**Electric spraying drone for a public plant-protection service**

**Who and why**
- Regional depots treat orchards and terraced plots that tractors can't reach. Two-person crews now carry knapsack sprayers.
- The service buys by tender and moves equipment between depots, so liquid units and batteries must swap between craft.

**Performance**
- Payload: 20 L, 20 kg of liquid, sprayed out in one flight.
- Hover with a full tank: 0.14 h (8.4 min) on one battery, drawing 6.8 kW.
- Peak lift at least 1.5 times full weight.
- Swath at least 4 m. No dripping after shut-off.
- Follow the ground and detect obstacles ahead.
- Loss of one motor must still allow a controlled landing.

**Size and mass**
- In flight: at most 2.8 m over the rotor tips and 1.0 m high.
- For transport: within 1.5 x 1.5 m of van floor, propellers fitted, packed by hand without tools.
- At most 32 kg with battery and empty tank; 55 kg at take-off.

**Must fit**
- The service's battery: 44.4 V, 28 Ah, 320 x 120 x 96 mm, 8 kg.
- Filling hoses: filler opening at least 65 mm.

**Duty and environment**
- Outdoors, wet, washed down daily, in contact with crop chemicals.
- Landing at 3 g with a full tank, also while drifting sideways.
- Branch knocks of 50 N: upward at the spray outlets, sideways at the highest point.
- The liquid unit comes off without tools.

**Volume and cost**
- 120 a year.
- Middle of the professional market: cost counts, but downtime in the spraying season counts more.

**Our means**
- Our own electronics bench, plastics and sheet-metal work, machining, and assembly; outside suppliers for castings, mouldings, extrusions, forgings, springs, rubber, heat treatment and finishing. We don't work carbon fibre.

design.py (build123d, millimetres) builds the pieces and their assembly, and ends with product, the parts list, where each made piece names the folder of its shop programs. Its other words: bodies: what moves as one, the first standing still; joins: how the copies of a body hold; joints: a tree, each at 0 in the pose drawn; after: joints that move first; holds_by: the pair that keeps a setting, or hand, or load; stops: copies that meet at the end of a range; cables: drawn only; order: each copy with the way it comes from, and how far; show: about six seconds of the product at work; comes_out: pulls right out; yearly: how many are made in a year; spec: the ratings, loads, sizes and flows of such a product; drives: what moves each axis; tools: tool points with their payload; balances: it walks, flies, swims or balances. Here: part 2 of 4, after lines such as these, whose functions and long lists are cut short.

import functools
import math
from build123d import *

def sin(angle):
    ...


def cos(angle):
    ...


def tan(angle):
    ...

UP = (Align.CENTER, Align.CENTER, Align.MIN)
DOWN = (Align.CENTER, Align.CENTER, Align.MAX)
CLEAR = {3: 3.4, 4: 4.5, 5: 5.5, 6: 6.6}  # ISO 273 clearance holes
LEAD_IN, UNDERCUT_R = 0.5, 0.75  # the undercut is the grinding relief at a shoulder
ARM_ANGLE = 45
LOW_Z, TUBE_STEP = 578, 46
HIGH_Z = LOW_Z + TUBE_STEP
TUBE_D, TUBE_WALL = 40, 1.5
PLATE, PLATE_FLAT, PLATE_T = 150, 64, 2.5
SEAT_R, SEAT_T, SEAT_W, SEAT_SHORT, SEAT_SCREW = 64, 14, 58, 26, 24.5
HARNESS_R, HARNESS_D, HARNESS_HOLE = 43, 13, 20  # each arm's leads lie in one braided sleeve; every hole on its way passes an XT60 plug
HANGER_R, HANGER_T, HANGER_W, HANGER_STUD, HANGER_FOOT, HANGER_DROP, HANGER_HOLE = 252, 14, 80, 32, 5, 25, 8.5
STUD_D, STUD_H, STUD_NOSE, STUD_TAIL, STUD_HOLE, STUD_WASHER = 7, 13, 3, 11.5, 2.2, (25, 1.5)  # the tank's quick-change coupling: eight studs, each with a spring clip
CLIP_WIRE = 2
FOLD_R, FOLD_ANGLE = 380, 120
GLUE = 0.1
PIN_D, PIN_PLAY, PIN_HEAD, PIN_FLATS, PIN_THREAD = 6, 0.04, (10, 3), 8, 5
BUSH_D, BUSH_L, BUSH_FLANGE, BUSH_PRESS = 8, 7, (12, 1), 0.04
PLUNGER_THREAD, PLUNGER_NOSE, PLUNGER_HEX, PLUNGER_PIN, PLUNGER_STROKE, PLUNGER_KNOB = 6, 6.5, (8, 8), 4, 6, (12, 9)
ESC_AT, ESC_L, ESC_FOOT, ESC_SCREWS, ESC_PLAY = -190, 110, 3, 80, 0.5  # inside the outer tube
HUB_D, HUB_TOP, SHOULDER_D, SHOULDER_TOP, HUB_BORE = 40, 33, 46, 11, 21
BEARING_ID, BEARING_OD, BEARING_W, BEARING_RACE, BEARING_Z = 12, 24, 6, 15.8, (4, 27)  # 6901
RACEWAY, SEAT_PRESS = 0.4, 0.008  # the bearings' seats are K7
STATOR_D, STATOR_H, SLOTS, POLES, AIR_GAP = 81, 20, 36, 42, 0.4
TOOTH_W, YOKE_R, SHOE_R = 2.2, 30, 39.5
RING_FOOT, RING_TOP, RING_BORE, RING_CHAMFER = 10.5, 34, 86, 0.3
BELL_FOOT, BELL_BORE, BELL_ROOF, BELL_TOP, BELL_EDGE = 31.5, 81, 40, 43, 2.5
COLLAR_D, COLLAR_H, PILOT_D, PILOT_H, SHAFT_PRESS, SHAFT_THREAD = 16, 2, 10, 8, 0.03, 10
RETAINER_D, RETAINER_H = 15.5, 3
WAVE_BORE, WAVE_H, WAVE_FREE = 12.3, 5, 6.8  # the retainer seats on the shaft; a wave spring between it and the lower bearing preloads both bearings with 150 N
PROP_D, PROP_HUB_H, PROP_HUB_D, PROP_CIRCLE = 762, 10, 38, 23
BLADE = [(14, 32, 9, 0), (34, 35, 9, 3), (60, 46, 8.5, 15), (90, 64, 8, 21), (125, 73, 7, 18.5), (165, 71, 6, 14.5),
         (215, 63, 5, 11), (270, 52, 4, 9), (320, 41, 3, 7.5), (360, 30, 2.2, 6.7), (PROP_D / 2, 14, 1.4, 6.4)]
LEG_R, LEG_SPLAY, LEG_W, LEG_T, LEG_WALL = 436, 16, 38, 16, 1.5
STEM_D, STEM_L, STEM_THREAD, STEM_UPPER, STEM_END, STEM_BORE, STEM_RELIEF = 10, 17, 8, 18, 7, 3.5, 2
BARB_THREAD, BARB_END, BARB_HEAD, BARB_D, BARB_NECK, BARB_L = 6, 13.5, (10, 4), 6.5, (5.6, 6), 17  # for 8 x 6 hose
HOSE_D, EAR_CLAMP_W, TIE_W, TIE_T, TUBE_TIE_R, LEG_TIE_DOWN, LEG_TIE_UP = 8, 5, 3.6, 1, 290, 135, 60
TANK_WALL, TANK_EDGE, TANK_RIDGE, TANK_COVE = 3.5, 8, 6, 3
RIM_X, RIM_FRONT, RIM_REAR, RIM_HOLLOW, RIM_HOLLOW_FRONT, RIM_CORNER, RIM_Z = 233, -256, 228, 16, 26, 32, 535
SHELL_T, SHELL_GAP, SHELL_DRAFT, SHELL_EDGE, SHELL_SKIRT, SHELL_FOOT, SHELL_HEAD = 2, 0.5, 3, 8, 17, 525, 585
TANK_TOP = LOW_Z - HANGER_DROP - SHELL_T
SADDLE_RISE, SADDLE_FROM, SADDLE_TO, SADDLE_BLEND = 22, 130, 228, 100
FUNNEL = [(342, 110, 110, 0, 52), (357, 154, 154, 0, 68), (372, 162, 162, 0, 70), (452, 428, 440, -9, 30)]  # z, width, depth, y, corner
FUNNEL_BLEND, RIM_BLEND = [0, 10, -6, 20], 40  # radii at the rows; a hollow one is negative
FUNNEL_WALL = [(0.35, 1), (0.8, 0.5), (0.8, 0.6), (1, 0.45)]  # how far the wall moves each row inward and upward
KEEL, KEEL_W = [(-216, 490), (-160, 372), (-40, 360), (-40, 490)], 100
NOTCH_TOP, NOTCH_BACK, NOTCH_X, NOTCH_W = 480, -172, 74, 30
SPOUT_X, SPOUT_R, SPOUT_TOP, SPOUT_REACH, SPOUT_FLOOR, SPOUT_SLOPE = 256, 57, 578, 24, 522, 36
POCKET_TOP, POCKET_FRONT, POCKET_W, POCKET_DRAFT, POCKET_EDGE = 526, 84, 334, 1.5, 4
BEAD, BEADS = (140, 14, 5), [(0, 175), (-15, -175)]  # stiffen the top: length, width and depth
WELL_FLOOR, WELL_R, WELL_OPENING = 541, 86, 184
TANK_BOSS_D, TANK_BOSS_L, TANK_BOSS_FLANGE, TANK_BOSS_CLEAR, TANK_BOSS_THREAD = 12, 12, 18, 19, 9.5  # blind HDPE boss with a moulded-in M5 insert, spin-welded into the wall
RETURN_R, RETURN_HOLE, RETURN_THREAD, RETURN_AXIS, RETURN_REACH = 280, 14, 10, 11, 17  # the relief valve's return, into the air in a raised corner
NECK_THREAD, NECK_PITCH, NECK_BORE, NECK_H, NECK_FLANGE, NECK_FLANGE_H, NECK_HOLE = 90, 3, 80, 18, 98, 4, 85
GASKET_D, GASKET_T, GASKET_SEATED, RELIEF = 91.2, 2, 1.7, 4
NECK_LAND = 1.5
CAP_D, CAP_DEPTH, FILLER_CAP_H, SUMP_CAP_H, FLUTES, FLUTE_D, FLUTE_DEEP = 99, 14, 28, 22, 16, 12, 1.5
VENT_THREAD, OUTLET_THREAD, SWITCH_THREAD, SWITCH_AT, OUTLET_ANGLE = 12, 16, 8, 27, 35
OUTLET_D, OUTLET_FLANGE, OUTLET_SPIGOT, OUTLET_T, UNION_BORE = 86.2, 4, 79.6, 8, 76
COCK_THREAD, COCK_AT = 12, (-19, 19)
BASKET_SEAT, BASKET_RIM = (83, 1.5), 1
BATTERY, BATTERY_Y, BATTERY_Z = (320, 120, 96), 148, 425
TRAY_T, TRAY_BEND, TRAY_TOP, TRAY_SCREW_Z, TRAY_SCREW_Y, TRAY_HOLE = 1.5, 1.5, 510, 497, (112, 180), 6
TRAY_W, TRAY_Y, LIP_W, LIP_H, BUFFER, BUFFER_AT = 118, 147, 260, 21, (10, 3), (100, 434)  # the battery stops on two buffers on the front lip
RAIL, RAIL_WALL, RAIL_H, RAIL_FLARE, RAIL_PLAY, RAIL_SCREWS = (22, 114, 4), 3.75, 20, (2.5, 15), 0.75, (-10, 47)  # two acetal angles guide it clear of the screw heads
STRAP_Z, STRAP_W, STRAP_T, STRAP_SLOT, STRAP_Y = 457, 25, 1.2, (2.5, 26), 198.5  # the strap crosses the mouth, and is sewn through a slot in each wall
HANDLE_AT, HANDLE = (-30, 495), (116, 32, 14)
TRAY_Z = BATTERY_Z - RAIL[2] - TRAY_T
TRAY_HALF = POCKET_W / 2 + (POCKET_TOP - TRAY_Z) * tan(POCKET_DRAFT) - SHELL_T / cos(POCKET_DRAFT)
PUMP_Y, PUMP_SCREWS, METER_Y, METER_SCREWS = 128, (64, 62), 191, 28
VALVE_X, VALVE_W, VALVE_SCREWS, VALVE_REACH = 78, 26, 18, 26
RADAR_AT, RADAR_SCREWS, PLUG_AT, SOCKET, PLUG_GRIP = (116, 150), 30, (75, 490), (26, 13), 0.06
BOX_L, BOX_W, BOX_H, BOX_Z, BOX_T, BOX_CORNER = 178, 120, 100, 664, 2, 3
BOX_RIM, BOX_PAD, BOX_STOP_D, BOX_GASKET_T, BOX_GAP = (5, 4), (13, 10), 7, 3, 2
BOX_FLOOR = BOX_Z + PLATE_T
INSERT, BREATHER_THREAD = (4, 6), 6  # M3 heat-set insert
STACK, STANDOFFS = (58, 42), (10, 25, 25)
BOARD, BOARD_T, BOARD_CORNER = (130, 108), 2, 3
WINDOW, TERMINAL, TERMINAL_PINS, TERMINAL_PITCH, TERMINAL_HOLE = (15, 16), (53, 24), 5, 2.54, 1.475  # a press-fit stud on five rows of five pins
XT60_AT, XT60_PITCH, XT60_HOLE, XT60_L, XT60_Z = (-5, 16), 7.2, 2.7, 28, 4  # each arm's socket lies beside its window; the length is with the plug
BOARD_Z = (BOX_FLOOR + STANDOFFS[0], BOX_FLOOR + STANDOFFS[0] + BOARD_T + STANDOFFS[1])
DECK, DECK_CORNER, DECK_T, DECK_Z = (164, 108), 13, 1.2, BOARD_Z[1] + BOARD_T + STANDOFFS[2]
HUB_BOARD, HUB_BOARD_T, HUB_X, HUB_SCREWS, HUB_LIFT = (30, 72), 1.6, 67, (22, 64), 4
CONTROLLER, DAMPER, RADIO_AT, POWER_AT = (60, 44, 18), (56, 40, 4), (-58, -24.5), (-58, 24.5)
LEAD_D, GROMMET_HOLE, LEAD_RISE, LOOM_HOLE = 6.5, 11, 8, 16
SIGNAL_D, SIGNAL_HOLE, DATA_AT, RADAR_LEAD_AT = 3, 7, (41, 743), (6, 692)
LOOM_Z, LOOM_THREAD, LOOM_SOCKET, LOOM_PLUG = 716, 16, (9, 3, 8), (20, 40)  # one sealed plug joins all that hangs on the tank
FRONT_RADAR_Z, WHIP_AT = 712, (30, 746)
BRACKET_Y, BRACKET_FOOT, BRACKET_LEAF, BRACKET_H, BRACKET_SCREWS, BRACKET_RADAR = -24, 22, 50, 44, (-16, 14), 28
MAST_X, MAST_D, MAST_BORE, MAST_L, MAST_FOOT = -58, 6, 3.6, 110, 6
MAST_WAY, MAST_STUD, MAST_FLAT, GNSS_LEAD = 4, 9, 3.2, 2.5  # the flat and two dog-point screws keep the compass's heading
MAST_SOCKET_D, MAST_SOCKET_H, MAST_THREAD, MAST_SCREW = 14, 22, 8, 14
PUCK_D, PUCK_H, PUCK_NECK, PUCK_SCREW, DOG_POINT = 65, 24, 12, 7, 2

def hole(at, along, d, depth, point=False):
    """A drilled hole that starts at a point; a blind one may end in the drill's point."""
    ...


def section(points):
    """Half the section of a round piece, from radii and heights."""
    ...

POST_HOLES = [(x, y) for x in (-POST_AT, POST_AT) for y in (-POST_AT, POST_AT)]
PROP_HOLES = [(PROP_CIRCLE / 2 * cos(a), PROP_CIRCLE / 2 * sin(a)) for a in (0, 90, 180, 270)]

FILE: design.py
def barb_profile():
    """From the thread's tip to the hose's; the shoulder is z = 0."""
    b, t, (head, high), (neck, ridge) = STEM_BORE / 2, BARB_THREAD / 2, BARB_HEAD, BARB_NECK
    return [(b, -BARB_END), (t - 0.6, -BARB_END), (t, 0.6 - BARB_END), (t, -1.5), (t - 0.65, -1.5), (t - 0.65, 0), (head / 2, 0), (head / 2, high),
            (neck / 2, high), (neck / 2, high + ridge), (BARB_D / 2, high + ridge), (BARB_D / 2, high + ridge + 1), (neck / 2 - 0.2, BARB_L), (b, BARB_L)]


def make_hose_barb():
    """Its thread, like the stem's, is two diameters long in the acetal, and is made up with a sealant that also locks it."""
    with BuildPart() as barb:
        revolve(section(barb_profile()), Axis.Z)
        with BuildSketch():
            RegularPolygon(BARB_HEAD[0] / 2, 6, major_radius=False)
            Circle(BARB_D / 2, mode=Mode.SUBTRACT)
        extrude(amount=BARB_HEAD[1])
    return barb.part


def stem_end(length):
    """From the shoulder to the tip of one thread, as heights above the stem's middle."""
    t, half = STEM_THREAD / 2, STEM_L / 2
    return [(STEM_D / 2, half), (t - 0.8, half), (t - 0.8, half + STEM_RELIEF), (t, half + STEM_RELIEF), (t, half + length - 0.8), (t - 0.8, half + length), (STEM_BORE / 2, half + length)]


def make_nozzle_stem():
    with BuildPart() as stem:
        revolve(section([(r, -z) for r, z in stem_end(STEM_END)[::-1]] + stem_end(STEM_UPPER)), Axis.Z)
    return stem.part


# ---------------------------------------------------------------- tank and deck shell


def rim_plan(grow=0.0):
    """The tank's outline at its rim: hollow sides between corners that reach out to the arms."""
    x, y0, y1 = RIM_X, RIM_FRONT, RIM_REAR
    with BuildSketch() as plan:
        with BuildLine():
            ThreePointArc((-x, y0), (0, y0 + RIM_HOLLOW_FRONT), (x, y0))
            ThreePointArc((x, y0), (x - RIM_HOLLOW, (y0 + y1) / 2), (x, y1))
            ThreePointArc((x, y1), (0, y1 - RIM_HOLLOW), (-x, y1))
            ThreePointArc((-x, y1), (RIM_HOLLOW - x, (y0 + y1) / 2), (-x, y0))
        make_face()
        if grow:
            offset(amount=grow, kind=Kind.INTERSECTION)
        fillet(plan.vertices(), RIM_CORNER + grow)
    return plan.sketch


def below_saddle(rise=0.0):
    """All that lies under the tank's top, which climbs at the two corners that hang from the upper tube."""
    low, high = TANK_TOP, TANK_TOP + SADDLE_RISE
    with BuildPart() as block:
        with BuildSketch(Plane.XZ.rotated((0, 0, ARM_ANGLE))) as side:
            Polygon((-450, 200), (450, 200), (450, high), (SADDLE_TO, high), (SADDLE_FROM, low), (-SADDLE_FROM, low), (-SADDLE_TO, high), (-450, high), align=None)
            fillet([v for v in side.vertices() if abs(v.X) < 400], SADDLE_BLEND)
            if rise:
                offset(amount=rise, kind=Kind.INTERSECTION)
        extrude(amount=450, both=True)
    return block.part


def rim_edges(part):
    """The edges where the saddle top meets the side wall."""
    tops = [f for f in part.faces() if f.normal_at().Z > 0.9]
    edges = [e for f in tops for e in f.edges()]
    return [e for e in edges if sum(e.is_same(o) for o in edges) == 1]


@functools.cache
def tank_body(wall):
    """The tank's outer body; with a wall, the room inside it."""
    edge = TANK_EDGE - wall
    with BuildPart() as spout:
        with BuildSketch(Plane.XY.offset(SPOUT_TOP - wall)):
            with Locations((SPOUT_X - SPOUT_REACH / 2, 0)):
                SlotCenterToCenter(SPOUT_REACH, 2 * (SPOUT_R - wall))
        extrude(amount=-160)
        split(bisect_by=Plane((SPOUT_X, 0, SPOUT_FLOOR), z_dir=(-sin(SPOUT_SLOPE), 0, cos(SPOUT_SLOPE))).offset(wall))
        fillet([e for f in spout.faces() if abs(f.normal_at().Z) > 0.5 for e in f.edges()], edge)
    with BuildPart() as keel:
        with BuildSketch(Plane.YZ) as side:
            Polygon(*KEEL, align=None)
            if wall:
                offset(amount=-wall, kind=Kind.INTERSECTION)
        extrude(amount=KEEL_W / 2 - wall, both=True)
        fillet(keel.edges(), edge)
    with BuildPart() as pocket:
        with BuildSketch(Plane.XY.offset(POCKET_TOP + wall)):
            with Locations((0, POCKET_FRONT + 150)):
                Rectangle(POCKET_W + 2 * wall, 300 + 2 * wall)
        extrude(amount=-220, taper=-POCKET_DRAFT)
        fillet(pocket.edges(), POCKET_EDGE + wall)
    with BuildPart() as notch:
        with BuildSketch(Plane.XY.offset(NOTCH_TOP + wall)):
            with Locations(*[(x, NOTCH_BACK - 40) for x in (-NOTCH_X, NOTCH_X)]):
                Rectangle(NOTCH_W + 2 * wall, 80 + 2 * wall)
        extrude(amount=-120, taper=-POCKET_DRAFT)
        fillet(notch.edges(), POCKET_EDGE + wall)
    with BuildPart() as well:
        with Locations((0, 0, WELL_FLOOR - wall)):
            Cone(WELL_R + wall / 2, WELL_R + wall / 2 + 20, 20, align=UP)
    with BuildPart() as beads:
        with BuildSketch(Plane.XY.offset(TANK_TOP - BEAD[2] - wall).rotated((0, 0, ARM_ANGLE))):
            with Locations(*BEADS):
                SlotOverall(*[size + 2 * wall * tan(45 / 2) for size in BEAD[:2]])
        extrude(amount=2 * BEAD[2] + wall, taper=-45)
    with BuildPart() as body:
        for (z, w, d, y, r), (inward, upward) in zip(FUNNEL, FUNNEL_WALL):
            with BuildSketch(Plane.XY.offset(z + upward * wall)):
                with Locations((0, y)):
                    RectangleRounded(w - 2 * inward * wall, d - 2 * inward * wall, r - inward * wall)
        with BuildSketch(Plane.XY.offset(RIM_Z)):
            add(rim_plan(-wall))
        with BuildSketch(Plane.XY.offset(TANK_TOP + 2 * SADDLE_RISE)):
            add(rim_plan(-wall))
        loft(ruled=True)
        add(below_saddle(-wall), mode=Mode.INTERSECT)
        fillet(rim_edges(body.part), edge)
        rows = [(row[0] + upward * wall, blend) for row, (_, upward), blend in zip(FUNNEL, FUNNEL_WALL, FUNNEL_BLEND) if blend]
        for z, blend in rows[::-1] + [(RIM_Z, RIM_BLEND)]:
            fillet([e for e in body.edges() if abs(e.position_at(0).Z - z) + abs(e.position_at(1).Z - z) < 0.01], abs(blend - wall))
        for bulge in (keel, spout):
            add(bulge.part)
            fillet(body.edges(Select.NEW), TANK_COVE + wall)
        for hollow in (pocket, notch, well, beads):
            add(hollow.part, mode=Mode.SUBTRACT)
            fillet(body.edges(Select.NEW), TANK_RIDGE - wall)
    return body.part


@functools.cache
def shell_body(inset):
    """The deck shell's outer body; with its thickness, the forming tool."""
    with BuildPart() as body:
        with BuildSketch(Plane.XY.offset(SHELL_FOOT)):
            add(rim_plan(SHELL_GAP + SHELL_T - inset + (SHELL_HEAD - SHELL_FOOT) * tan(SHELL_DRAFT)))
        with BuildSketch(Plane.XY.offset(SHELL_HEAD)):
            add(rim_plan(SHELL_GAP + SHELL_T - inset))
        loft(ruled=True)
        add(below_saddle(SHELL_T - inset), mode=Mode.INTERSECT)
        fillet(rim_edges(body.part), SHELL_EDGE - inset)
    return body.part


def on_arm(k, r, across):
    """The plan position of a point so far along arm k, and so far to its left."""
    a = ARM_ANGLE + 90 * k
    return r * cos(a) - across * sin(a), r * sin(a) + across * cos(a)


TOP_BOSSES = [(*on_arm(k, HANGER_R, y), TANK_TOP + SADDLE_RISE * (k % 2 == 0)) for k in range(4) for y in (-HANGER_STUD, HANGER_STUD)]
RETURN_AT = (*on_arm(0, RETURN_R, 0), TANK_TOP + SADDLE_RISE)
TRAY_BOSSES = [Plane((s * (POCKET_W / 2 + (POCKET_TOP - TRAY_SCREW_Z) * tan(POCKET_DRAFT)), y, TRAY_SCREW_Z), z_dir=(-s * cos(POCKET_DRAFT), 0, -sin(POCKET_DRAFT)))
             for s in (-1, 1) for y in TRAY_SCREW_Y]
TANK_HOLES = ([((SPOUT_X, 0, SPOUT_TOP), (0, 0, -1), NECK_HOLE), ((0, 0, FUNNEL[0][0]), (0, 0, 1), NECK_HOLE), (RETURN_AT, (0, 0, -1), RETURN_HOLE)]
              + [(at, (0, 0, -1), TANK_BOSS_D) for at in TOP_BOSSES] + [(tuple(p.origin), tuple(-p.z_dir), TANK_BOSS_D) for p in TRAY_BOSSES])


def make_tank():
    with BuildPart() as tank:
        add(tank_body(0))
        add(tank_body(TANK_WALL), mode=Mode.SUBTRACT)
        add([hole(Vector(at) - Vector(way), way, d, TANK_WALL + 2) for at, way, d in TANK_HOLES], mode=Mode.SUBTRACT)
    return tank.part


def spout_notch():
    with BuildSketch(mode=Mode.PRIVATE) as notch:
        with Locations((SPOUT_X - SPOUT_REACH / 2, 0)):
            SlotCenterToCenter(SPOUT_REACH, 2 * SPOUT_R + 3)
    return notch.sketch


def shell_openings():
    with BuildSketch(mode=Mode.PRIVATE) as openings:
        Circle(WELL_OPENING / 2)
        add(spout_notch())
        with Locations(*[at[:2] for at in (*TOP_BOSSES, RETURN_AT)]):
            Circle(TANK_BOSS_CLEAR / 2)
    return openings.sketch


def make_deck_shell():
    """The red cover over the tank, trimmed to an even skirt."""
    with BuildPart() as shell:
        add(shell_body(0))
        add(shell_body(SHELL_T), mode=Mode.SUBTRACT)
        add(below_saddle(-SHELL_SKIRT), mode=Mode.SUBTRACT)
        extrude(Plane.XY.offset(SHELL_FOOT) * shell_openings(), amount=SHELL_HEAD - SHELL_FOOT, mode=Mode.SUBTRACT)
    return shell.part


def neck_profile():
    b, t, spigot, (seat, deep) = NECK_BORE / 2, NECK_THREAD / 2, NECK_HOLE / 2 - 0.2, BASKET_SEAT
    edge = t - seat / 2 - NECK_LAND
    return [(b, -TANK_WALL), (spigot - LEAD_IN, -TANK_WALL), (spigot, LEAD_IN - TANK_WALL), (spigot, 0), (NECK_FLANGE / 2, 0), (NECK_FLANGE / 2, NECK_FLANGE_H),
            (t - 2, NECK_FLANGE_H), (t - 2, NECK_FLANGE_H + RELIEF), (t, NECK_FLANGE_H + RELIEF), (t, NECK_H - edge), (t - edge, NECK_H),
            (seat / 2, NECK_H), (seat / 2, NECK_H - deep), (b, NECK_H - deep)]


def make_tank_neck():
    """A threaded neck, spin-welded into the filler and into the sump."""
    with BuildPart() as neck:
        revolve(section(neck_profile()), Axis.Z)
    return neck.part


def make_cap_gasket():
    with BuildPart() as gasket:
        Cylinder(GASKET_D / 2, GASKET_T, align=UP)
        Hole(NECK_BORE / 2)
    return gasket.part


def make_sump_gasket():
    with BuildPart() as gasket:
        Cylinder(OUTLET_D / 2, GASKET_T, align=UP)
        Hole(OUTLET_SPIGOT / 2 - 0.1)
    return gasket.part


def cap_profile(height, opening, floor):
    t, r = NECK_THREAD / 2, CAP_D / 2
    return [(t + LEAD_IN, 0), (r, 0), (r, height - 3), (r - 3, height), (opening / 2, height), (opening / 2, floor), (GASKET_D / 2 + 0.1, floor),
            (GASKET_D / 2 + 0.1, CAP_DEPTH - RELIEF), (t, CAP_DEPTH - RELIEF), (t, LEAD_IN)]


def tank_cap(height, opening, floor):
    """A fluted screw cap, its mouth on z = 0, with a hole in the middle."""
    with BuildPart(mode=Mode.PRIVATE) as cap:
        revolve(section(cap_profile(height, opening, floor)), Axis.Z)
        with PolarLocations(CAP_D / 2 + FLUTE_D / 2 - FLUTE_DEEP, FLUTES):
            Hole(FLUTE_D / 2)
    return cap.part


def make_filler_cap():
    with BuildPart() as cap:
        add(tank_cap(FILLER_CAP_H, VENT_THREAD, CAP_DEPTH))
    return cap.part


def make_sump_cap():
    """A union nut: it turns round the outlet plate, which then drops out with the strainer, on its hose and lead."""
    with BuildPart() as cap:
        add(tank_cap(SUMP_CAP_H, UNION_BORE, CAP_DEPTH + OUTLET_FLANGE))
    return cap.part


def outlet_plate_profile():
    r, spigot = OUTLET_D / 2, OUTLET_SPIGOT / 2
    return [(0, OUTLET_T), (spigot - 1, OUTLET_T), (spigot, OUTLET_T - 1), (spigot, OUTLET_FLANGE), (r, OUTLET_FLANGE), (r, 0), (0, 0)]


OUTLET_PORTS = [((0, 0), OUTLET_THREAD, 1.5), ((0, -SWITCH_AT), SWITCH_THREAD, 1), (COCK_AT, COCK_THREAD, 1.5)]  # place, thread and pitch


def make_outlet_plate():
    """Carries the outlet elbow with the strainer, the level sensor and the drain cock."""
    with BuildPart() as plate:
        revolve(section(outlet_plate_profile()), Axis.Z)
        for at, d, _ in OUTLET_PORTS:
            with Locations(at):
                Hole(d / 2)
    return plate.part


PUMP_HOLES = [(x * PUMP_SCREWS[0] / 2, PUMP_Y + y * PUMP_SCREWS[1] / 2) for x in (-1, 1) for y in (-1, 1)]
METER_HOLES = [(x * METER_SCREWS / 2, METER_Y) for x in (-1, 1)]
RADAR_HOLES = [(RADAR_AT[0] + x * RADAR_SCREWS / 2, RADAR_AT[1]) for x in (-1, 1)]
VALVE_HOLES = [(VALVE_X + x * VALVE_SCREWS / 2, METER_Y) for x in (-1, 1)]
RAIL_X, LIP_Y = BATTERY[0] / 2 + RAIL_PLAY, BATTERY_Y - BATTERY[1] / 2 - BUFFER[1] - TRAY_T
RAIL_HOLES = [(x * (RAIL_X + RAIL_SCREWS[0]), TRAY_Y + y * RAIL_SCREWS[1]) for x in (1, -1) for y in (-1, 1)]


def tray_wall(z):
    """The x of the outside of the tray's wall."""
    return TRAY_HALF - (z - TRAY_Z) * tan(POCKET_DRAFT)


def make_battery_tray():
    """A U of sheet in the tank's pocket; its floor's underside is z = 0."""
    high = TRAY_TOP - TRAY_Z
    top = tray_wall(TRAY_TOP)
    with BuildPart() as tray:
        for inset, mode in ((0, Mode.ADD), (TRAY_T, Mode.SUBTRACT)):
            with BuildSketch(Plane.XZ.offset(-TRAY_Y)) as outline:
                side = inset / cos(POCKET_DRAFT)
                foot = TRAY_HALF - side - inset * tan(POCKET_DRAFT)
                Polygon((-foot, inset), (foot, inset), (top - side, high), (side - top, high), align=None)
                fillet(outline.vertices().group_by(Axis.Y)[0], TRAY_BEND + TRAY_T - inset)
            extrude(amount=TRAY_W / 2, both=True, mode=mode)
        with BuildSketch(Plane.YZ):
            for inset, mode in ((0, Mode.ADD), (TRAY_T, Mode.SUBTRACT)):
                with Locations((LIP_Y + inset, inset)):
                    RectangleRounded(TRAY_W, TRAY_W, TRAY_BEND + TRAY_T - inset, align=Align.MIN, mode=mode)
            Rectangle(TRAY_Y, LIP_H, align=Align.MIN, mode=Mode.INTERSECT)
        extrude(amount=LIP_W / 2, both=True)
        with BuildSketch(Plane.YZ):
            with Locations((STRAP_Y, STRAP_Z - TRAY_Z)):
                RectangleRounded(*STRAP_SLOT, 0.5)
        extrude(amount=TRAY_HALF, both=True, mode=Mode.SUBTRACT)
        for holes, d in ((PUMP_HOLES, 4), (METER_HOLES + RADAR_HOLES + VALVE_HOLES + RAIL_HOLES, 3)):
            add([hole((x, y, 0), (0, 0, 1), CLEAR[d], TRAY_T) for x, y in holes], mode=Mode.SUBTRACT)
        add([hole(p.origin - Vector(0, 0, TRAY_Z), p.z_dir, TRAY_HOLE, 6) for p in TRAY_BOSSES], mode=Mode.SUBTRACT)
    return tray.part


RAIL_SINK = 7.8  # takes the head of an ISO 10642 M3 screw, 0.5 under the face


def rail_wall():
    """Seen from above: the side guide, flared at both ends."""
    half, (wide, long) = RAIL[1] / 2, RAIL_FLARE
    return [(wide, -half), (0, long - half), (0, half - long), (wide, half)]


def make_battery_rail():
    """The battery slides on its floor and along its wall, whose face is x = 0."""
    width, length, thick = RAIL
    with BuildPart() as rail:
        with BuildSketch():
            with Locations((-width, 0)):
                Rectangle(width + RAIL_WALL, length, align=(Align.MIN, Align.CENTER))
        extrude(amount=thick)
        with BuildSketch():
            Polygon((RAIL_WALL, length / 2), *rail_wall()[::-1], (RAIL_WALL, -length / 2), align=None)
        extrude(amount=RAIL_H)
        with Locations(*[(RAIL_SCREWS[0], y * RAIL_SCREWS[1], thick) for y in (-1, 1)]):
            CounterSinkHole(CLEAR[3] / 2, RAIL_SINK / 2, counter_sink_angle=90)
    return rail.part


# ---------------------------------------------------------------- top box and mast

STACK_HOLES = [(x * STACK[0], y * STACK[1]) for x in (-1, 1) for y in (-1, 1)]
HUB_HOLES = [(x * HUB_SCREWS[0] / 2, y * HUB_SCREWS[1] / 2) for x in (-1, 1) for y in (-1, 1)]
LEAD_HOLES = [(s * TERMINAL[1], z + BOARD_T + LEAD_RISE) for z in BOARD_Z for s in (1, -1)]
FAR_END_HOLES = [(y, z, GROMMET_HOLE) for y, z in LEAD_HOLES] + [(0, LOOM_Z, LOOM_THREAD + 0.3), (*DATA_AT, SIGNAL_HOLE)]
NEAR_END_HOLES = [(*RADAR_LEAD_AT, SIGNAL_HOLE), (*WHIP_AT, CLEAR[6])]
BRACKET_HOLES = [(BRACKET_Y + BRACKET_SCREWS[0], FRONT_RADAR_Z + s * BRACKET_SCREWS[1]) for s in (-1, 1)]
CORNER_HOLES = [(x * (BOX_L - BOX_PAD[0]) / 2, y * (BOX_W - BOX_PAD[0]) / 2) for x in (-1, 1) for y in (-1, 1)]
WALL_Z, WALL_H, INSERT_DEPTH, MAST_HOLE = BOX_FLOOR + BOX_GAP, BOX_H - 2 * (PLATE_T + BOX_GAP), INSERT[1] + 1, MAST_THREAD + 0.3


def box_plan(rim=0.0, pads=False):
    """The box's outline; with a rim, a frame of that width."""
    with BuildSketch(mode=Mode.PRIVATE) as room:
        Rectangle(BOX_L - 2 * rim, BOX_W - 2 * rim)
        if pads:
            with GridLocations(BOX_L, BOX_W, 2, 2):
                RectangleRounded(2 * BOX_PAD[0], 2 * BOX_PAD[0], 5, mode=Mode.SUBTRACT)
    with BuildSketch(mode=Mode.PRIVATE) as plan:
        RectangleRounded(BOX_L, BOX_W, BOX_CORNER)
        if rim:
            add(room.sketch, mode=Mode.SUBTRACT)
    return plan.sketch


def make_box_base():
    """The floor; the screws through it are bedded in sealant."""
    with BuildPart() as base:
        with BuildSketch():
            add(box_plan())
            with PolarLocations(HARNESS_R, 4):
                Circle(HARNESS_HOLE / 2, mode=Mode.SUBTRACT)
            with Locations(*POST_HOLES):
                Circle(CLEAR[4] / 2, mode=Mode.SUBTRACT)
            with Locations(*STACK_HOLES, *CORNER_HOLES):
                Circle(CLEAR[3] / 2, mode=Mode.SUBTRACT)
        extrude(amount=PLATE_T)
        Hole(BREATHER_THREAD / 2)
    return base.part


def make_box_wall():
    """All four sides in one piece, with a rim for a gasket at each end; the lower rim is z = 0."""
    (rim, rim_h), (_, pad_h) = BOX_RIM, BOX_PAD
    with BuildPart() as wall:
        extrude(box_plan(BOX_T), amount=WALL_H)
        for z, way in ((0, 1), (WALL_H, -1)):
            extrude(Plane.XY.offset(z) * box_plan(rim), amount=way * rim_h)
            extrude(Plane.XY.offset(z) * box_plan(BOX_T, pads=True), amount=way * pad_h)
            add([hole((x, y, z), (0, 0, -way), BOX_STOP_D, BOX_GAP) for x, y in CORNER_HOLES])
            add([hole((x, y, z - way * BOX_GAP), (0, 0, way), INSERT[0], INSERT_DEPTH) for x, y in CORNER_HOLES], mode=Mode.SUBTRACT)
        for y, z in BRACKET_HOLES:
            add(hole((-BOX_L / 2, y, z - WALL_Z), (1, 0, 0), 2 * INSERT[0], INSERT_DEPTH + 1.5))
            add(hole((-BOX_L / 2, y, z - WALL_Z), (1, 0, 0), INSERT[0], INSERT_DEPTH), mode=Mode.SUBTRACT)
        for way, holes in ((1, FAR_END_HOLES), (-1, NEAR_END_HOLES)):
            add([hole((way * BOX_L / 2, y, z - WALL_Z), (-way, 0, 0), d, BOX_T) for y, z, d in holes], mode=Mode.SUBTRACT)
    return wall.part


def make_box_gasket():
    with BuildPart() as gasket:
        with BuildSketch():
            add(box_plan(BOX_RIM[0], pads=True))
            with Locations(*CORNER_HOLES):
                Circle(BOX_STOP_D / 2 + 0.2, mode=Mode.SUBTRACT)
        extrude(amount=BOX_GASKET_T)
    return gasket.part


def mast_flat(play=0.0):
    """What the flat takes off the mast socket's stud."""
    with BuildSketch(mode=Mode.PRIVATE) as flat:
        with Locations((MAST_FLAT + play, 0)):
            Rectangle(MAST_THREAD / 2, MAST_THREAD, align=(Align.MIN, Align.CENTER))
    return flat.sketch


def make_box_cover():
    with BuildSketch() as d_hole:
        Circle(MAST_HOLE / 2)
        add(mast_flat(0.1), mode=Mode.SUBTRACT)
    with BuildPart() as cover:
        with BuildSketch():
            add(box_plan())
            with Locations(*CORNER_HOLES):
                Circle(CLEAR[3] / 2, mode=Mode.SUBTRACT)
            with Locations((MAST_X, 0)):
                add(d_hole.sketch, mode=Mode.SUBTRACT)
        extrude(amount=PLATE_T)
    return cover.part


BRACKET_TURN = Rot(0, -ARM_ANGLE, 0)
BRACKET_RADAR_HOLES = [BRACKET_RADAR + s * RADAR_SCREWS / 2 for s in (-1, 1)]


def make_radar_bracket():
    """Its foot lies along -x on the box's end, and its leaf stands out toward +z."""
    leaf, face = Vector(cos(ARM_ANGLE), sin(ARM_ANGLE)), Vector(-sin(ARM_ANGLE), cos(ARM_ANGLE))
    with BuildPart() as bracket:
        with BuildSketch(Plane.XZ) as side:
            Polygon((-BRACKET_FOOT, 0), (0, 0), leaf * BRACKET_LEAF, leaf * BRACKET_LEAF + face * TRAY_T, (-TRAY_T * tan(ARM_ANGLE / 2), TRAY_T), (-BRACKET_FOOT, TRAY_T), align=None)
            outer, inner = side.vertices().sort_by_distance((0, 0))[:2]
            fillet(outer, TRAY_BEND + TRAY_T)
            fillet(side.vertices().sort_by_distance(inner)[0], TRAY_BEND)
        extrude(amount=BRACKET_H / 2, both=True)
        with Locations(*[(BRACKET_SCREWS[0], s * BRACKET_SCREWS[1], TRAY_T) for s in (-1, 1)], *[BRACKET_TURN * Pos(x, 0, TRAY_T) for x in BRACKET_RADAR_HOLES]):
            Hole(CLEAR[3] / 2, TRAY_T)
    return bracket.part


def make_avionics_deck():
    with BuildPart() as deck:
        with BuildSketch() as plan:
            Rectangle(*DECK)
            chamfer(plan.vertices(), DECK_CORNER)
            fillet(plan.vertices(), 3)
            with Locations(*STACK_HOLES, *[(HUB_X + x, y) for x, y in HUB_HOLES]):
                Circle(CLEAR[3] / 2, mode=Mode.SUBTRACT)
            with PolarLocations(HARNESS_R, 4):
                Circle(LOOM_HOLE / 2, mode=Mode.SUBTRACT)
        extrude(amount=DECK_T)
    return deck.part


def make_damping_pad():
    with BuildPart() as pad:
        with BuildSketch():
            RectangleRounded(*DAMPER[:2], 4)
        extrude(amount=DAMPER[2])
    return pad.part

def make_distribution_board():
    """Feeds four speed controllers from XT60 sockets; their plugs and the signal leads come up through its windows."""
    with BuildPart() as board:
        with BuildSketch():
            RectangleRounded(*BOARD, BOARD_CORNER)
            with PolarLocations(HARNESS_R, 4):
                RectangleRounded(*WINDOW, 2, mode=Mode.SUBTRACT)
            with Locations(*STACK_HOLES):
                Circle(1.6, mode=Mode.SUBTRACT)
            with PolarLocations(0, 4), Locations(XT60_AT), GridLocations(0, XT60_PITCH, 1, 2):
                Circle(XT60_HOLE / 2, mode=Mode.SUBTRACT)
            with Locations(*[(TERMINAL[0], s * TERMINAL[1]) for s in (1, -1)]), GridLocations(TERMINAL_PITCH, TERMINAL_PITCH, TERMINAL_PINS, TERMINAL_PINS):
                Circle(TERMINAL_HOLE / 2, mode=Mode.SUBTRACT)
        extrude(amount=BOARD_T)
    return board.part


def make_hub_board():
    """CAN hub, 5 V converter and fused pump outlet."""
    with BuildPart() as board:
        with BuildSketch():
            RectangleRounded(*HUB_BOARD, 2)
            with Locations(*HUB_HOLES):
                Circle(1.6, mode=Mode.SUBTRACT)
        extrude(amount=HUB_BOARD_T)
    return board.part


def mast_socket_profile():
    r, t, b, seat = MAST_SOCKET_D / 2, MAST_THREAD / 2, MAST_WAY / 2, (MAST_D + GLUE) / 2
    return [(b, -MAST_STUD), (t - 0.7, -MAST_STUD), (t, 0.7 - MAST_STUD), (t, -1.5), (t - 0.7, -1.5), (t - 0.7, 0), (r, 0), (r, MAST_SOCKET_H - 2), (r - 2, MAST_SOCKET_H),
            (seat, MAST_SOCKET_H), (seat, MAST_FOOT), (b, MAST_FOOT)]


def make_mast_socket():
    with BuildPart() as socket:
        revolve(section(mast_socket_profile()), Axis.Z)
        add(hole((0, 0, MAST_SCREW), (1, 0, 0), 3, MAST_SOCKET_D), mode=Mode.SUBTRACT)
        extrude(mast_flat(), amount=-MAST_STUD, mode=Mode.SUBTRACT)
    return socket.part


MAST_HOLES = (MAST_SCREW - MAST_FOOT, MAST_L - PUCK_SCREW)


def make_mast():
    with BuildPart() as mast:
        Cylinder(MAST_D / 2, MAST_L, align=UP)
        Hole(MAST_BORE / 2)
        add([hole((0, 0, z), (1, 0, 0), DOG_POINT + 0.1, MAST_D) for z in MAST_HOLES], mode=Mode.SUBTRACT)
    return mast.part


# ---------------------------------------------------------------- bought parts


def turned(points):
    with BuildPart() as part:
        revolve(section(points), Axis.Z)
    return part.part


def make_cap_screw(d, length):
    head, key = {3: (5.5, 2.5), 4: (7, 3), 5: (8.5, 4)}[d]
    with BuildPart() as screw:
        revolve(section([(0, -length), (0.39 * d, -length), (d / 2, 0.12 * d - length), (d / 2, 0), (head / 2, 0), (head / 2, 0.9 * d), (0.45 * head, d), (0, d)]), Axis.Z)
        with BuildSketch(Plane.XY.offset(d)):
            RegularPolygon(key / 2, 6, major_radius=False)
        extrude(amount=-0.55 * d, mode=Mode.SUBTRACT)
    return screw.part


def make_button_screw(d, length):
    head, high, key = 1.9 * d, 0.55 * d, {3: 2, 4: 2.5, 5: 3}[d]
    with BuildPart() as screw:
        revolve(section([(0, -length), (0.39 * d, -length), (d / 2, 0.12 * d - length), (d / 2, 0), (head / 2, 0), (head / 2, 0.15 * high),
                         (0.455 * head, 0.4 * high), (0.21 * head, high), (0, high)]), Axis.Z)
        with BuildSketch(Plane.XY.offset(high)):
            RegularPolygon(key / 2, 6, major_radius=False)
        extrude(amount=-0.6 * high, mode=Mode.SUBTRACT)
    return screw.part


def make_tapping_screw(length):
    return turned([(0, -length), (0.3, -length), (1.45, 2.3 - length), (1.45, 0), (2.75, 0), (2.75, 1.4), (1.8, 2.4), (0, 2.4)])


def make_dog_screw():
    return turned([(0, -5), (DOG_POINT / 2, -5), (DOG_POINT / 2, -4), (1.5, -4), (1.5, 0), (0.8, 0), (0.8, -1.5), (0, -1.5)])


def make_countersunk_screw(length):
    with BuildPart() as screw:
        revolve(section([(0, -length), (1.17, -length), (1.5, 0.36 - length), (1.5, -1.86), (3.36, 0), (0, 0)]), Axis.Z)
        with BuildSketch():
            RegularPolygon(1, 6, major_radius=False)
        extrude(amount=-1.1, mode=Mode.SUBTRACT)
    return screw.part


def make_nut(d, flats, high, collar=0.0):
    with BuildPart() as nut:
        with BuildSketch():
            RegularPolygon(flats / 2, 6, major_radius=False)
        extrude(amount=high)
        if collar:
            with Locations((0, 0, high)):
                Cone(0.47 * flats, 0.4 * flats, collar, align=UP)
        Hole(d / 2)
    return nut.part


def make_ring(bore, outside, high):
    return turned([(bore / 2, 0), (outside / 2, 0), (outside / 2, high), (bore / 2, high)])


def make_insert():
    return turned([(1.5, -INSERT[1]), (INSERT[0] / 2, -INSERT[1]), (INSERT[0] / 2, 0), (1.5, 0)])


def make_standoff(length, stud):
    with BuildPart() as standoff:
        with BuildSketch():
            RegularPolygon(2.75, 6, major_radius=False)
        extrude(amount=length)
        if stud:
            Cylinder(1.5, 6, align=DOWN)
        add(hole((0, 0, length), (0, 0, -1), 3, 8 if stud else length), mode=Mode.SUBTRACT)
    return standoff.part


def make_tank_boss():
    r, flange = TANK_BOSS_D / 2, TANK_BOSS_FLANGE / 2
    return turned([(0, -TANK_BOSS_L), (r - 1, -TANK_BOSS_L), (r, 1 - TANK_BOSS_L), (r, 0), (flange, 0), (flange, SHELL_T), (2.5, SHELL_T), (2.5, -TANK_BOSS_THREAD), (0, -TANK_BOSS_THREAD)])


def make_return_boss():
    b, r, flange = RETURN_THREAD / 2, RETURN_HOLE / 2, TANK_BOSS_FLANGE / 2
    return turned([(b, -8), (r - 1, -8), (r, -7), (r, 0), (flange, 0), (flange, SHELL_T), (b, SHELL_T)])


def make_return_elbow():
    """Screws down into its boss; it swivels, and its mouth points along +x."""
    with BuildPart() as elbow:
        revolve(section([(0, -9), (RETURN_THREAD / 2, -9), (RETURN_THREAD / 2, 0), (7.5, 0), (7.5, 3), (7, 3), (7, RETURN_AXIS + 5), (5, RETURN_AXIS + 7), (0, RETURN_AXIS + 7)]), Axis.Z)
        add(hole((0, 0, RETURN_AXIS), (1, 0, 0), 13, RETURN_REACH))
        add([hole((0, 0, -9), (0, 0, 1), 6, RETURN_AXIS + 11), hole((0, 0, RETURN_AXIS), (1, 0, 0), HOSE_D, RETURN_REACH)], mode=Mode.SUBTRACT)
    return elbow.part


def make_spring_clip():
    """An R-clip; its straight leg lies along x through the stud, and the other springs round it."""
    with BuildPart() as clip:
        with BuildLine() as wire:
            FilletPolyline((12, 0), (-28, 0), (-28, 9), (-18, 9), (-7, 2.2), (0, STUD_D / 2 + 1.25), (7, 2.2), (13, 6), radius=3)
        with BuildSketch(Plane.YZ.offset(12)):
            Circle(CLIP_WIRE / 2)
        sweep(path=wire.line)
    return clip.part


def make_grommet(bore, groove, panel):
    lip = groove / 2 + 1.5
    return turned([(bore / 2, -1.5), (lip, -1.5), (lip, 0), (groove / 2, 0), (groove / 2, panel), (lip, panel), (lip, panel + 1.5), (bore / 2, panel + 1.5)])


def make_breather():
    return turned([(1.5, -5), (BREATHER_THREAD / 2, -5), (BREATHER_THREAD / 2, 0), (5, 0), (5, 3), (4, 4), (0, 4), (0, 3), (1.5, 3)])


def make_loom_socket():
    """Its flange seals on z = 0; the plug goes on at +z."""
    r, (inside, flange, outside) = LOOM_THREAD / 2, LOOM_SOCKET
    return turned([(0, -inside), (r, -inside), (r, 0), (r + 3, 0), (r + 3, flange), (r, flange), (r, flange + outside), (0, flange + outside)])


def make_loom_plug():
    b, (d, long), deep = LOOM_THREAD / 2, LOOM_PLUG, LOOM_SOCKET[2] + 1
    return turned([(b, 0), (d / 2, 0), (d / 2, 12), (d / 2 - 1.5, 13), (d / 2 - 1.5, long - 8), (d / 2 - 3.5, long), (0, long), (0, deep), (b, deep)])


def make_lead_bush():
    r, bore, long = MAST_WAY / 2 + 0.1, GNSS_LEAD / 2, MAST_STUD + MAST_FOOT
    return turned([(bore, -1.5), (r + 1.2, -1.5), (r + 1.2, 0), (r, 0), (r, long), (bore, long)])


def make_plunger_body(d, nose, hexagon, pin):
    """Its shoulder is z = 0; the spring inside isn't drawn."""
    flats, high = hexagon
    with BuildPart() as body:
        with BuildSketch():
            RegularPolygon(flats / 2, 6, major_radius=False)
        extrude(amount=high)
        Cylinder(d / 2, nose, align=DOWN)
        Hole(pin / 2 + 0.03)
    return body.part


def make_plunger_pin(pin, nose, hexagon, grip):
    r, tip, seat, (knob, high) = pin / 2, -nose - PLUNGER_STROKE, hexagon[1], grip
    return turned([(0, tip), (r - 0.4, tip), (r, tip + 0.4), (r, seat), (4, seat), (4, seat + 4), (knob / 2, seat + 6), (knob / 2, seat + high - 1), (knob / 2 - 1, seat + high), (0, seat + high)])


def make_hinge_bush():
    flange, thick = BUSH_FLANGE
    return turned([(PIN_D / 2, -BUSH_L), ((BUSH_D + BUSH_PRESS) / 2, -BUSH_L), ((BUSH_D + BUSH_PRESS) / 2, 0), (flange / 2, 0), (flange / 2, thick), (PIN_D / 2, thick)])


def ball_track(play):
    """The side of the row of balls that runs in the inner ring's raceway."""
    r, middle = BEARING_RACE / 2 + play, BEARING_W / 2
    return [(r, middle + 1.1), (r - RACEWAY, middle + 0.4), (r - RACEWAY, middle - 0.4), (r, middle - 1.1)]


def make_bearing_outer_ring():
    """With its balls and seals."""
    r, w = BEARING_RACE / 2 + 0.05, BEARING_W
    return turned([(r, 0.3), (10.2, 0.3), (10.2, 0), (BEARING_OD / 2, 0), (BEARING_OD / 2, w), (10.2, w), (10.2, w - 0.3), (r, w - 0.3), *ball_track(0.05)])


def make_bearing_inner_ring():
    b, r = BEARING_ID / 2, BEARING_RACE / 2
    return turned([(r, 0), (b, 0), (b, BEARING_W), (r, BEARING_W), *ball_track(0)])


def make_wave_washer():
    return make_ring(WAVE_BORE, RETAINER_D, WAVE_H)


def make_stator_core():
    with BuildPart() as core:
        with BuildSketch(Plane.XY.offset(SHOULDER_TOP)):
            Circle(STATOR_D / 2)
            Circle(SHOE_R, mode=Mode.SUBTRACT)
            with PolarLocations(SHOE_R, SLOTS, 180 / SLOTS):
                Rectangle(4, 1.6, mode=Mode.SUBTRACT)
            with PolarLocations((YOKE_R + SHOE_R) / 2, SLOTS):
                Rectangle(SHOE_R - YOKE_R + 1, TOOTH_W)
            Circle(YOKE_R)
            Circle(YOKE_R - 3, mode=Mode.SUBTRACT)
            with PolarLocations(YOKE_R - 5, 6):
                Rectangle(8, 3)
            Circle(HUB_D / 2 + 2)
            Circle(HUB_D / 2, mode=Mode.SUBTRACT)
        extrude(amount=STATOR_H)
    return core.part


def make_stator_winding():
    with BuildPart() as coil:
        with BuildSketch(Plane.YZ.offset(YOKE_R + 1)):
            with Locations((0, SHOULDER_TOP + STATOR_H / 2)):
                SlotOverall(STATOR_H + 6, TOOTH_W + 2.8, rotation=90)
                Rectangle(TOOTH_W, STATOR_H, mode=Mode.SUBTRACT)
        extrude(amount=SHOE_R - YOKE_R - 1.6)
    with BuildPart() as winding:
        with PolarLocations(0, SLOTS):
            add(coil.part)
        with Locations((0, 0, SHOULDER_TOP - 3.5)):
            add(make_ring(2 * YOKE_R, 2 * SHOE_R - 8, 1.5))  # the phase connections
    return winding.part


def make_magnet_ring():
    with BuildPart() as magnets:
        with Locations((0, 0, BELL_FOOT - STATOR_H)):
            add(make_ring(STATOR_D + 2 * AIR_GAP, RING_BORE - GLUE, STATOR_H))
        with Locations((0, 0, BELL_FOOT - STATOR_H + 1)), PolarLocations(STATOR_D / 2 + 1, POLES):
            Box(6, 1.2, STATOR_H, align=UP, mode=Mode.SUBTRACT)
    return magnets.part


def blade_section(r, chord, thick, angle):
    """A cambered aerofoil at that radius, its leading edge raised toward +y."""
    camber = 0.04 * chord * min(angle / 6, 1)

    def point(s, side):
        half = thick / 2 * 2.6 * math.sqrt(s) * (1 - s) + 0.2 * s
        return (0.42 - s) * chord, side * half + camber * (4 * s * (1 - s) - 0.7)

    stations = (1, 0.8, 0.55, 0.3, 0.12, 0.03)
    with BuildSketch(mode=Mode.PRIVATE) as foil:
        with BuildLine():
            Spline(*[point(s, 1) for s in stations], point(0, 0), *[point(s, -1) for s in stations[::-1]], tangents=None)
            Line(point(1, -1), point(1, 1))
        make_face()
    return Plane.YZ.offset(r) * foil.sketch.rotate(Axis.Z, angle)


@functools.cache
def make_propeller_ccw():
    with BuildPart() as blade:
        loft([blade_section(*row) for row in BLADE])
    with BuildPart() as propeller:
        Cylinder(PROP_HUB_D / 2 + 2, PROP_HUB_H)
        with PolarLocations(0, 2):
            add(blade.part)
        Hole(PILOT_D / 2)
        with Locations(*PROP_HOLES):
            Hole(2.15)
    return propeller.part


def make_propeller_cw():
    with BuildPart() as propeller:
        add(mirror(make_propeller_ccw(), Plane.XZ, mode=Mode.PRIVATE))
    return propeller.part


def make_speed_controller():
    """Its aluminium back lies against the tube's bore, which cools it."""
    with BuildPart() as esc:
        with BuildSketch(Plane.YZ):
            with Locations((0, ESC_PLAY)):
                Circle(TUBE_D / 2 - TUBE_WALL - ESC_PLAY)
            with Locations((0, ESC_FOOT)):
                Rectangle(32, TUBE_D, align=(Align.CENTER, Align.MIN), mode=Mode.INTERSECT)
        extrude(amount=ESC_L / 2, both=True)
        add([hole((s * ESC_SCREWS / 2, 0, TUBE_D / 2), (0, 0, -1), 3, 8) for s in (-1, 1)], mode=Mode.SUBTRACT)
    return esc.part


def make_ear_clamp(barb, hose, width):
    """As crimped; the hose's squeezed wall is drawn as part of it"""
    with BuildPart() as clamp:
        with BuildSketch():
            Circle(hose / 2 + 0.5)
            with Locations((0, -hose / 2 - 1)):
                RectangleRounded(4.5, 3, 0.8)
            Circle(barb / 2, mode=Mode.SUBTRACT)
        extrude(amount=width / 2, both=True)
    return clamp.part


def hose_tie(reach, r):
    """A cable tie round a tube of radius r, whose two round sides lie reach off its middle, and round the hose at -y."""
    hose, head = (0, -r - HOSE_D / 2), 4.5
    lean = math.degrees(math.asin((r - HOSE_D / 2) / math.hypot(reach, hose[1])) + math.atan2(reach, -hose[1]))
    with BuildPart(mode=Mode.PRIVATE) as tie:
        with BuildSketch():
            with Locations((0, r + head / 2)):
                Rectangle(head, head)
            for grow, mode in ((TIE_T, Mode.ADD), (0, Mode.SUBTRACT)):
                side = [(x + (radius + grow) * cos(lean), y - (radius + grow) * sin(lean)) for (x, y), radius in ((hose, HOSE_D / 2), ((reach, 0), r))]
                Polygon(*side, *[(-x, y) for x, y in side[::-1]], align=None, mode=mode)
                SlotOverall(2 * (reach + r + grow), 2 * (r + grow), mode=mode)
                with Locations(hose):
                    Circle(HOSE_D / 2 + grow, mode=mode)
        extrude(amount=TIE_W / 2, both=True)
    return tie.part


def make_tube_tie():
    return hose_tie(0, TUBE_D / 2)


def make_leg_tie():
    return hose_tie((LEG_W - LEG_T) / 2, LEG_T / 2)


def make_nozzle_body():
    """Its top is z = 0; the anti-drip valve stands out toward +x."""
    with BuildPart() as body:
        revolve(section([(0, 0), (5.5, 0), (6.5, -10), (6.5, -28), (9, -32), (9, -50), (7.5, -50), (7.5, -62), (0, -62)]), Axis.Z)
        with Locations(Plane((0, 0, -37), z_dir=(1, 0, 0))):
            add(turned([(0, 0), (7, 0), (7, 15), (11.5, 15), (11.5, 29), (9, 33), (0, 33)]))
        add(hole((0, 0, 0), (0, 0, -1), STEM_THREAD, STEM_END + 1), mode=Mode.SUBTRACT)
        add(hole((0, 0, 0), (0, 0, -1), 4, 62), mode=Mode.SUBTRACT)
    return body.part


def make_nozzle_cap():
    with BuildPart() as cap:
        revolve(section([(7.5, -50), (11.5, -50), (12.5, -53), (12.5, -68), (8, -76), (5, -76), (4, -80), (0.6, -80), (0.6, -77), (2, -74), (2, -62), (7.5, -62)]), Axis.Z)
        with BuildSketch(Plane.XY.offset(-68)):
            with PolarLocations(13.5, 2, 90):
                SlotOverall(7, 3)
        extrude(amount=14)
        with Locations((0, 0, -80)):
            Box(10, 0.8, 3, mode=Mode.SUBTRACT)  # the slit that spreads the fan
    return cap.part


OUTLET_AXIS, SUCTION_PORT = -18, 10.5


def make_outlet_elbow():
    """Screws up into the outlet plate; its barb points along +x."""
    with BuildPart() as elbow:
        revolve(section([(0, 13), (OUTLET_THREAD / 2, 13), (OUTLET_THREAD / 2, 0), (11, 0), (11, -6), (8.5, -7), (8.5, -24), (6, -27), (0, -27)]), Axis.Z)
        with Locations(Plane((0, 0, OUTLET_AXIS), z_dir=(1, 0, 0))):
            add(turned([(0, 0), (7.5, 0), (7.5, 18), (SUCTION_PORT / 2, 18), (SUCTION_PORT / 2, 28), (0, 28)]))
        add([hole((0, 0, 13), (0, 0, -1), 10, 35), hole((0, 0, OUTLET_AXIS), (1, 0, 0), 7.5, 28)], mode=Mode.SUBTRACT)
    return elbow.part


def make_drain_cock():
    """Shut; it screws up into the outlet plate."""
    with BuildPart() as cock:
        revolve(section([(3.5, OUTLET_T), (COCK_THREAD / 2, OUTLET_T), (COCK_THREAD / 2, 0), (8, 0), (8, -3), (6.5, -4), (6.5, -14), (4.5, -15), (4.5, -20), (3.5, -20),
                         (3.5, -13), (0, -13), (0, -5), (3.5, -5)]), Axis.Z)
        with Locations((9.5, 0, -9)):
            Box(8, 3, 9)  # the handle
    return cock.part


def make_sump_strainer():
    with BuildPart() as strainer:
        revolve(section([(OUTLET_THREAD / 2, 0), (15, 0), (15, 32), (0, 32), (0, 31), (14, 31), (14, 5), (OUTLET_THREAD / 2, 5)]), Axis.Z)
        with Locations((0, 0, 6)), PolarLocations(14.5, 8):
            Box(4, 6, 22, align=UP, mode=Mode.SUBTRACT)  # windows that the mesh covers
    return strainer.part


def make_filler_basket():
    seat, deep = BASKET_SEAT[0], BASKET_RIM
    with BuildPart() as basket:
        revolve(section([(38, 0), (seat / 2 - 0.3, 0), (seat / 2 - 0.3, -deep), (39, -deep), (33, -30), (0, -30), (0, -29), (32, -29)]), Axis.Z)
        with Locations((0, 0, -30)), PolarLocations(20, 6):
            Hole(8, depth=2)  # windows that the mesh covers
    return basket.part


def make_vent_valve():
    return turned([(1.5, -9), (VENT_THREAD / 2, -9), (VENT_THREAD / 2, 0), (9, 0), (9, 4), (7, 6), (1.5, 6)])


def make_level_switch():
    return turned([(0, 19), (3.2, 16), (3.2, 13), (SWITCH_THREAD / 2, 13), (SWITCH_THREAD / 2, 0), (7, 0), (7, -4), (4, -4), (4, -9), (0, -9)])


PUMP_AXIS, PUMP_INLET, METER_AXIS = -27, 34, -16


def make_pump_case():
    """123 x 76 x 52, hanging from z = 0; the motor lies along x, the head at +x."""
    with BuildPart() as pump:
        with BuildSketch():
            RectangleRounded(80, 76, 7)
        extrude(amount=-9)
        add(hole((-62, 0, PUMP_AXIS), (1, 0, 0), 45, 66))
        with BuildSketch(Plane.YZ.offset(2)):
            with Locations((0, PUMP_AXIS)):
                RectangleRounded(50, 50, 9)
        extrude(amount=47)
        add([hole((49, 0, PUMP_AXIS), (1, 0, 0), BARB_D, 12), hole((PUMP_INLET, 0, -50), (0, 0, -1), SUCTION_PORT, 14)])
        add([hole((-56, 0, PUMP_AXIS), (1, 0, 0), 30.4, 50), hole((-62, 0, PUMP_AXIS), (1, 0, 0), 6.06, 68), hole((6, 0, PUMP_AXIS), (1, 0, 0), 22, 14),
             hole((26, 0, PUMP_AXIS), (1, 0, 0), 4, 35), hole((PUMP_INLET, 0, PUMP_AXIS), (0, 0, -1), 7.5, 37)], mode=Mode.SUBTRACT)
        add([hole((x, y - PUMP_Y, 0), (0, 0, -1), 4, 9) for x, y in PUMP_HOLES], mode=Mode.SUBTRACT)
    return pump.part


def make_pump_rotor():
    with BuildPart() as rotor:
        add([hole((-55.8, 0, PUMP_AXIS), (1, 0, 0), 30, 49.6), hole((-61, 0, PUMP_AXIS), (1, 0, 0), 6, 69), hole((8, 1.5, PUMP_AXIS), (1, 0, 0), 16, 8)])
    return rotor.part


def make_flow_meter():
    with BuildPart() as meter:
        with BuildSketch():
            RectangleRounded(38, 30, 8)
        extrude(amount=-24)
        add(hole((-32, 0, METER_AXIS), (1, 0, 0), BARB_D, 64))
        add([hole((-32, 0, METER_AXIS), (1, 0, 0), 4, 64)] + [hole((x, 0, 0), (0, 0, -1), 3, 7) for x, _ in METER_HOLES], mode=Mode.SUBTRACT)
    return meter.part


VALVE_PORTS = ((0, -1, 0), (-1, 0, 0), (0, 1, 0))  # from the pump, to the flow meter, back to the tank


def make_relief_valve():
    """Hangs from z = 0. It opens to the return at 3.5 bar, or by its knob, to let the air out of a pump that has run dry."""
    with BuildPart() as valve:
        with BuildSketch():
            RectangleRounded(VALVE_W, VALVE_W, 5)
        extrude(amount=-24)
        add([hole((0, 0, -24), (0, 0, -1), 10, 5), hole((0, 0, -29), (0, 0, -1), 18, 8)] + [hole((0, 0, METER_AXIS), way, BARB_D, VALVE_REACH) for way in VALVE_PORTS])
        add([hole((0, 0, METER_AXIS), way, 4, VALVE_REACH) for way in VALVE_PORTS[:2]] + [hole((0, VALVE_REACH, METER_AXIS), (0, -1, 0), 4, VALVE_REACH - 5)]
            + [hole((x - VALVE_X, 0, 0), (0, 0, -1), 3, 7) for x, _ in VALVE_HOLES], mode=Mode.SUBTRACT)
    return valve.part


def make_radar():
    """Its back is z = 0."""
    with BuildPart() as radar:
        with BuildSketch():
            RectangleRounded(44, 48, 6)
        extrude(amount=13)
        fillet(radar.edges().group_by(Axis.Z)[-1], 3)
        add([hole((s * RADAR_SCREWS / 2, 0, 0), (0, 0, 1), 3, 7) for s in (-1, 1)], mode=Mode.SUBTRACT)
    return radar.part


TEE_Z, TEE_REACH, TEE_FOOT, TAPE_T, TAPE_SEATED = 9, 19, (16, 22), 2, 1.7


def make_tee_tape():
    with BuildPart() as tape:
        Box(*TEE_FOOT, TAPE_T, align=DOWN)
    return tape.part


def make_hose_tee():
    """On its mounting pad; the run lies along y and the stem points to +x."""
    with BuildPart() as tee:
        Box(*TEE_FOOT, TEE_Z - 3, align=UP)
        add([hole((0, -TEE_REACH, TEE_Z), (0, 1, 0), 14, 2 * TEE_REACH), hole((0, 0, TEE_Z), (1, 0, 0), 13, TEE_REACH)])
        add([hole((0, -TEE_REACH, TEE_Z), (0, 1, 0), 8, 2 * TEE_REACH), hole((0, 0, TEE_Z), (1, 0, 0), 7.9, TEE_REACH)], mode=Mode.SUBTRACT)
    return tee.part


def make_battery():
    with BuildPart() as battery:
        Box(*BATTERY, align=UP)
        fillet(battery.edges(), 4)
        with BuildSketch(Plane.XZ.offset(-BATTERY[1] / 2)):
            with Locations((PLUG_AT[0], PLUG_AT[1] - BATTERY_Z)):
                RectangleRounded(*SOCKET, 4)
        extrude(amount=14, mode=Mode.SUBTRACT)
        with BuildSketch(Plane.XY.offset(HANDLE_AT[1] - BATTERY_Z)):
            with Locations((HANDLE_AT[0], BATTERY[1] / 2)):
                RectangleRounded(HANDLE[0], 2 * HANDLE[1], 14)
                RectangleRounded(HANDLE[0] - 16, 2 * HANDLE[1] - 16, 6, mode=Mode.SUBTRACT)
        extrude(amount=HANDLE[2] / 2, both=True)
    return battery.part


def make_battery_plug():
    """Its pins point to -y; the leads leave it upward."""
    with BuildPart() as plug:
        with BuildSketch(Plane.XZ):
            RectangleRounded(SOCKET[0] + PLUG_GRIP, SOCKET[1] + PLUG_GRIP, 4)
        extrude(amount=12)
        with BuildSketch(Plane.XZ):
            RectangleRounded(38, 24, 4)
        extrude(amount=-30)
    return plug.part


def make_battery_strap():
    """Two halves that close over the battery's back; each ends in a loop round the edge of a wall of the tray."""
    back, front = BATTERY_Y + BATTERY[1] / 2, STRAP_Y + STRAP_SLOT[0] / 2
    wall, room = tray_wall(STRAP_Z) - TRAY_T / 2, TRAY_T + 0.8
    with BuildPart() as strap:
        with BuildSketch():
            with Locations((0, back + STRAP_T / 2)):
                Rectangle(2 * wall, STRAP_T)
            with Locations(*[(x, (back + front) / 2) for x in (-wall, wall)]):
                RectangleRounded(room + 2 * STRAP_T, back - front + 2 * STRAP_T, STRAP_T)
                Rectangle(room, back - front, mode=Mode.SUBTRACT)
        extrude(amount=STRAP_W / 2, both=True)
    return strap.part


def make_module(length, width, high, fins=0):
    """A cased electronic unit, with a row of sockets in each end."""
    with BuildPart() as module:
        with BuildSketch():
            RectangleRounded(length, width, 3)
        extrude(amount=high)
        chamfer(module.edges().group_by(Axis.Z)[-1], 1)
        with Locations((0, 0, high - 4)), GridLocations(length, width / 3.5, 2, 3):
            Box(3, width / 5, 3, mode=Mode.SUBTRACT)
        if fins:
            with Locations((0, 0, high)), GridLocations(4, 0, fins, 1):
                Box(2, width - 8, 4, mode=Mode.SUBTRACT)
    return module.part


def make_whip_antenna():
    """Its bulkhead thread points to +x."""
    with BuildPart() as whip:
        add([hole((0, 0, 0), (1, 0, 0), 6, 6.3), hole((0, 0, 0), (-1, 0, 0), 9, 13)])
        with Locations((-9, 0, 0)):
            Cone(2.8, 1.5, 36, align=UP)
    return whip.part


def make_gnss_antenna():
    with BuildPart() as puck:
        with BuildSketch(Plane.XZ):
            with BuildLine():
                Polyline((0, PUCK_H), (0, 0), (MAST_D / 2 + 0.05, 0), (MAST_D / 2 + 0.05, -PUCK_NECK), (MAST_SOCKET_D / 2, -PUCK_NECK), (MAST_SOCKET_D / 2, -2), (PUCK_D / 2 - 2, 0), (PUCK_D / 2, 3))
                Spline((PUCK_D / 2, 3), (PUCK_D / 3, PUCK_H - 5), (0, PUCK_H), tangents=((-0.2, 1), (-1, 0)))
            make_face()
        revolve(axis=Axis.Z)
        add(hole((0, 0, -PUCK_SCREW), (1, 0, 0), 3, MAST_SOCKET_D), mode=Mode.SUBTRACT)
    return puck.part


# ---------------------------------------------------------------- where things stand

X, Y, Z = Vector(1, 0, 0), Vector(0, 1, 0), Vector(0, 0, 1)
FLIP = Rot(180, 0, 0)


def facing(point, way):
    """A place at a point, with its z along a direction: a screw's head stands out that way."""
    return Location(Plane(point, z_dir=way))


TUBE_Z = [HIGH_Z, LOW_Z] * 2
CENTRE = Rot(0, 0, ARM_ANGLE)
ARMS = [Location((0, 0, z), (0, 0, ARM_ANGLE + 90 * k)) for k, z in enumerate(TUBE_Z)]
SEATS = [arm * Pos(SEAT_R, 0, 0) * (FLIP if z == HIGH_Z else Rot()) for arm, z in zip(ARMS, TUBE_Z)]
HANGERS = [arm * Pos(HANGER_R - HANGER_T / 2, 0, 0) for arm in ARMS]
FOLDS = [arm * Pos(FOLD_R, 0, 0) for arm in ARMS]
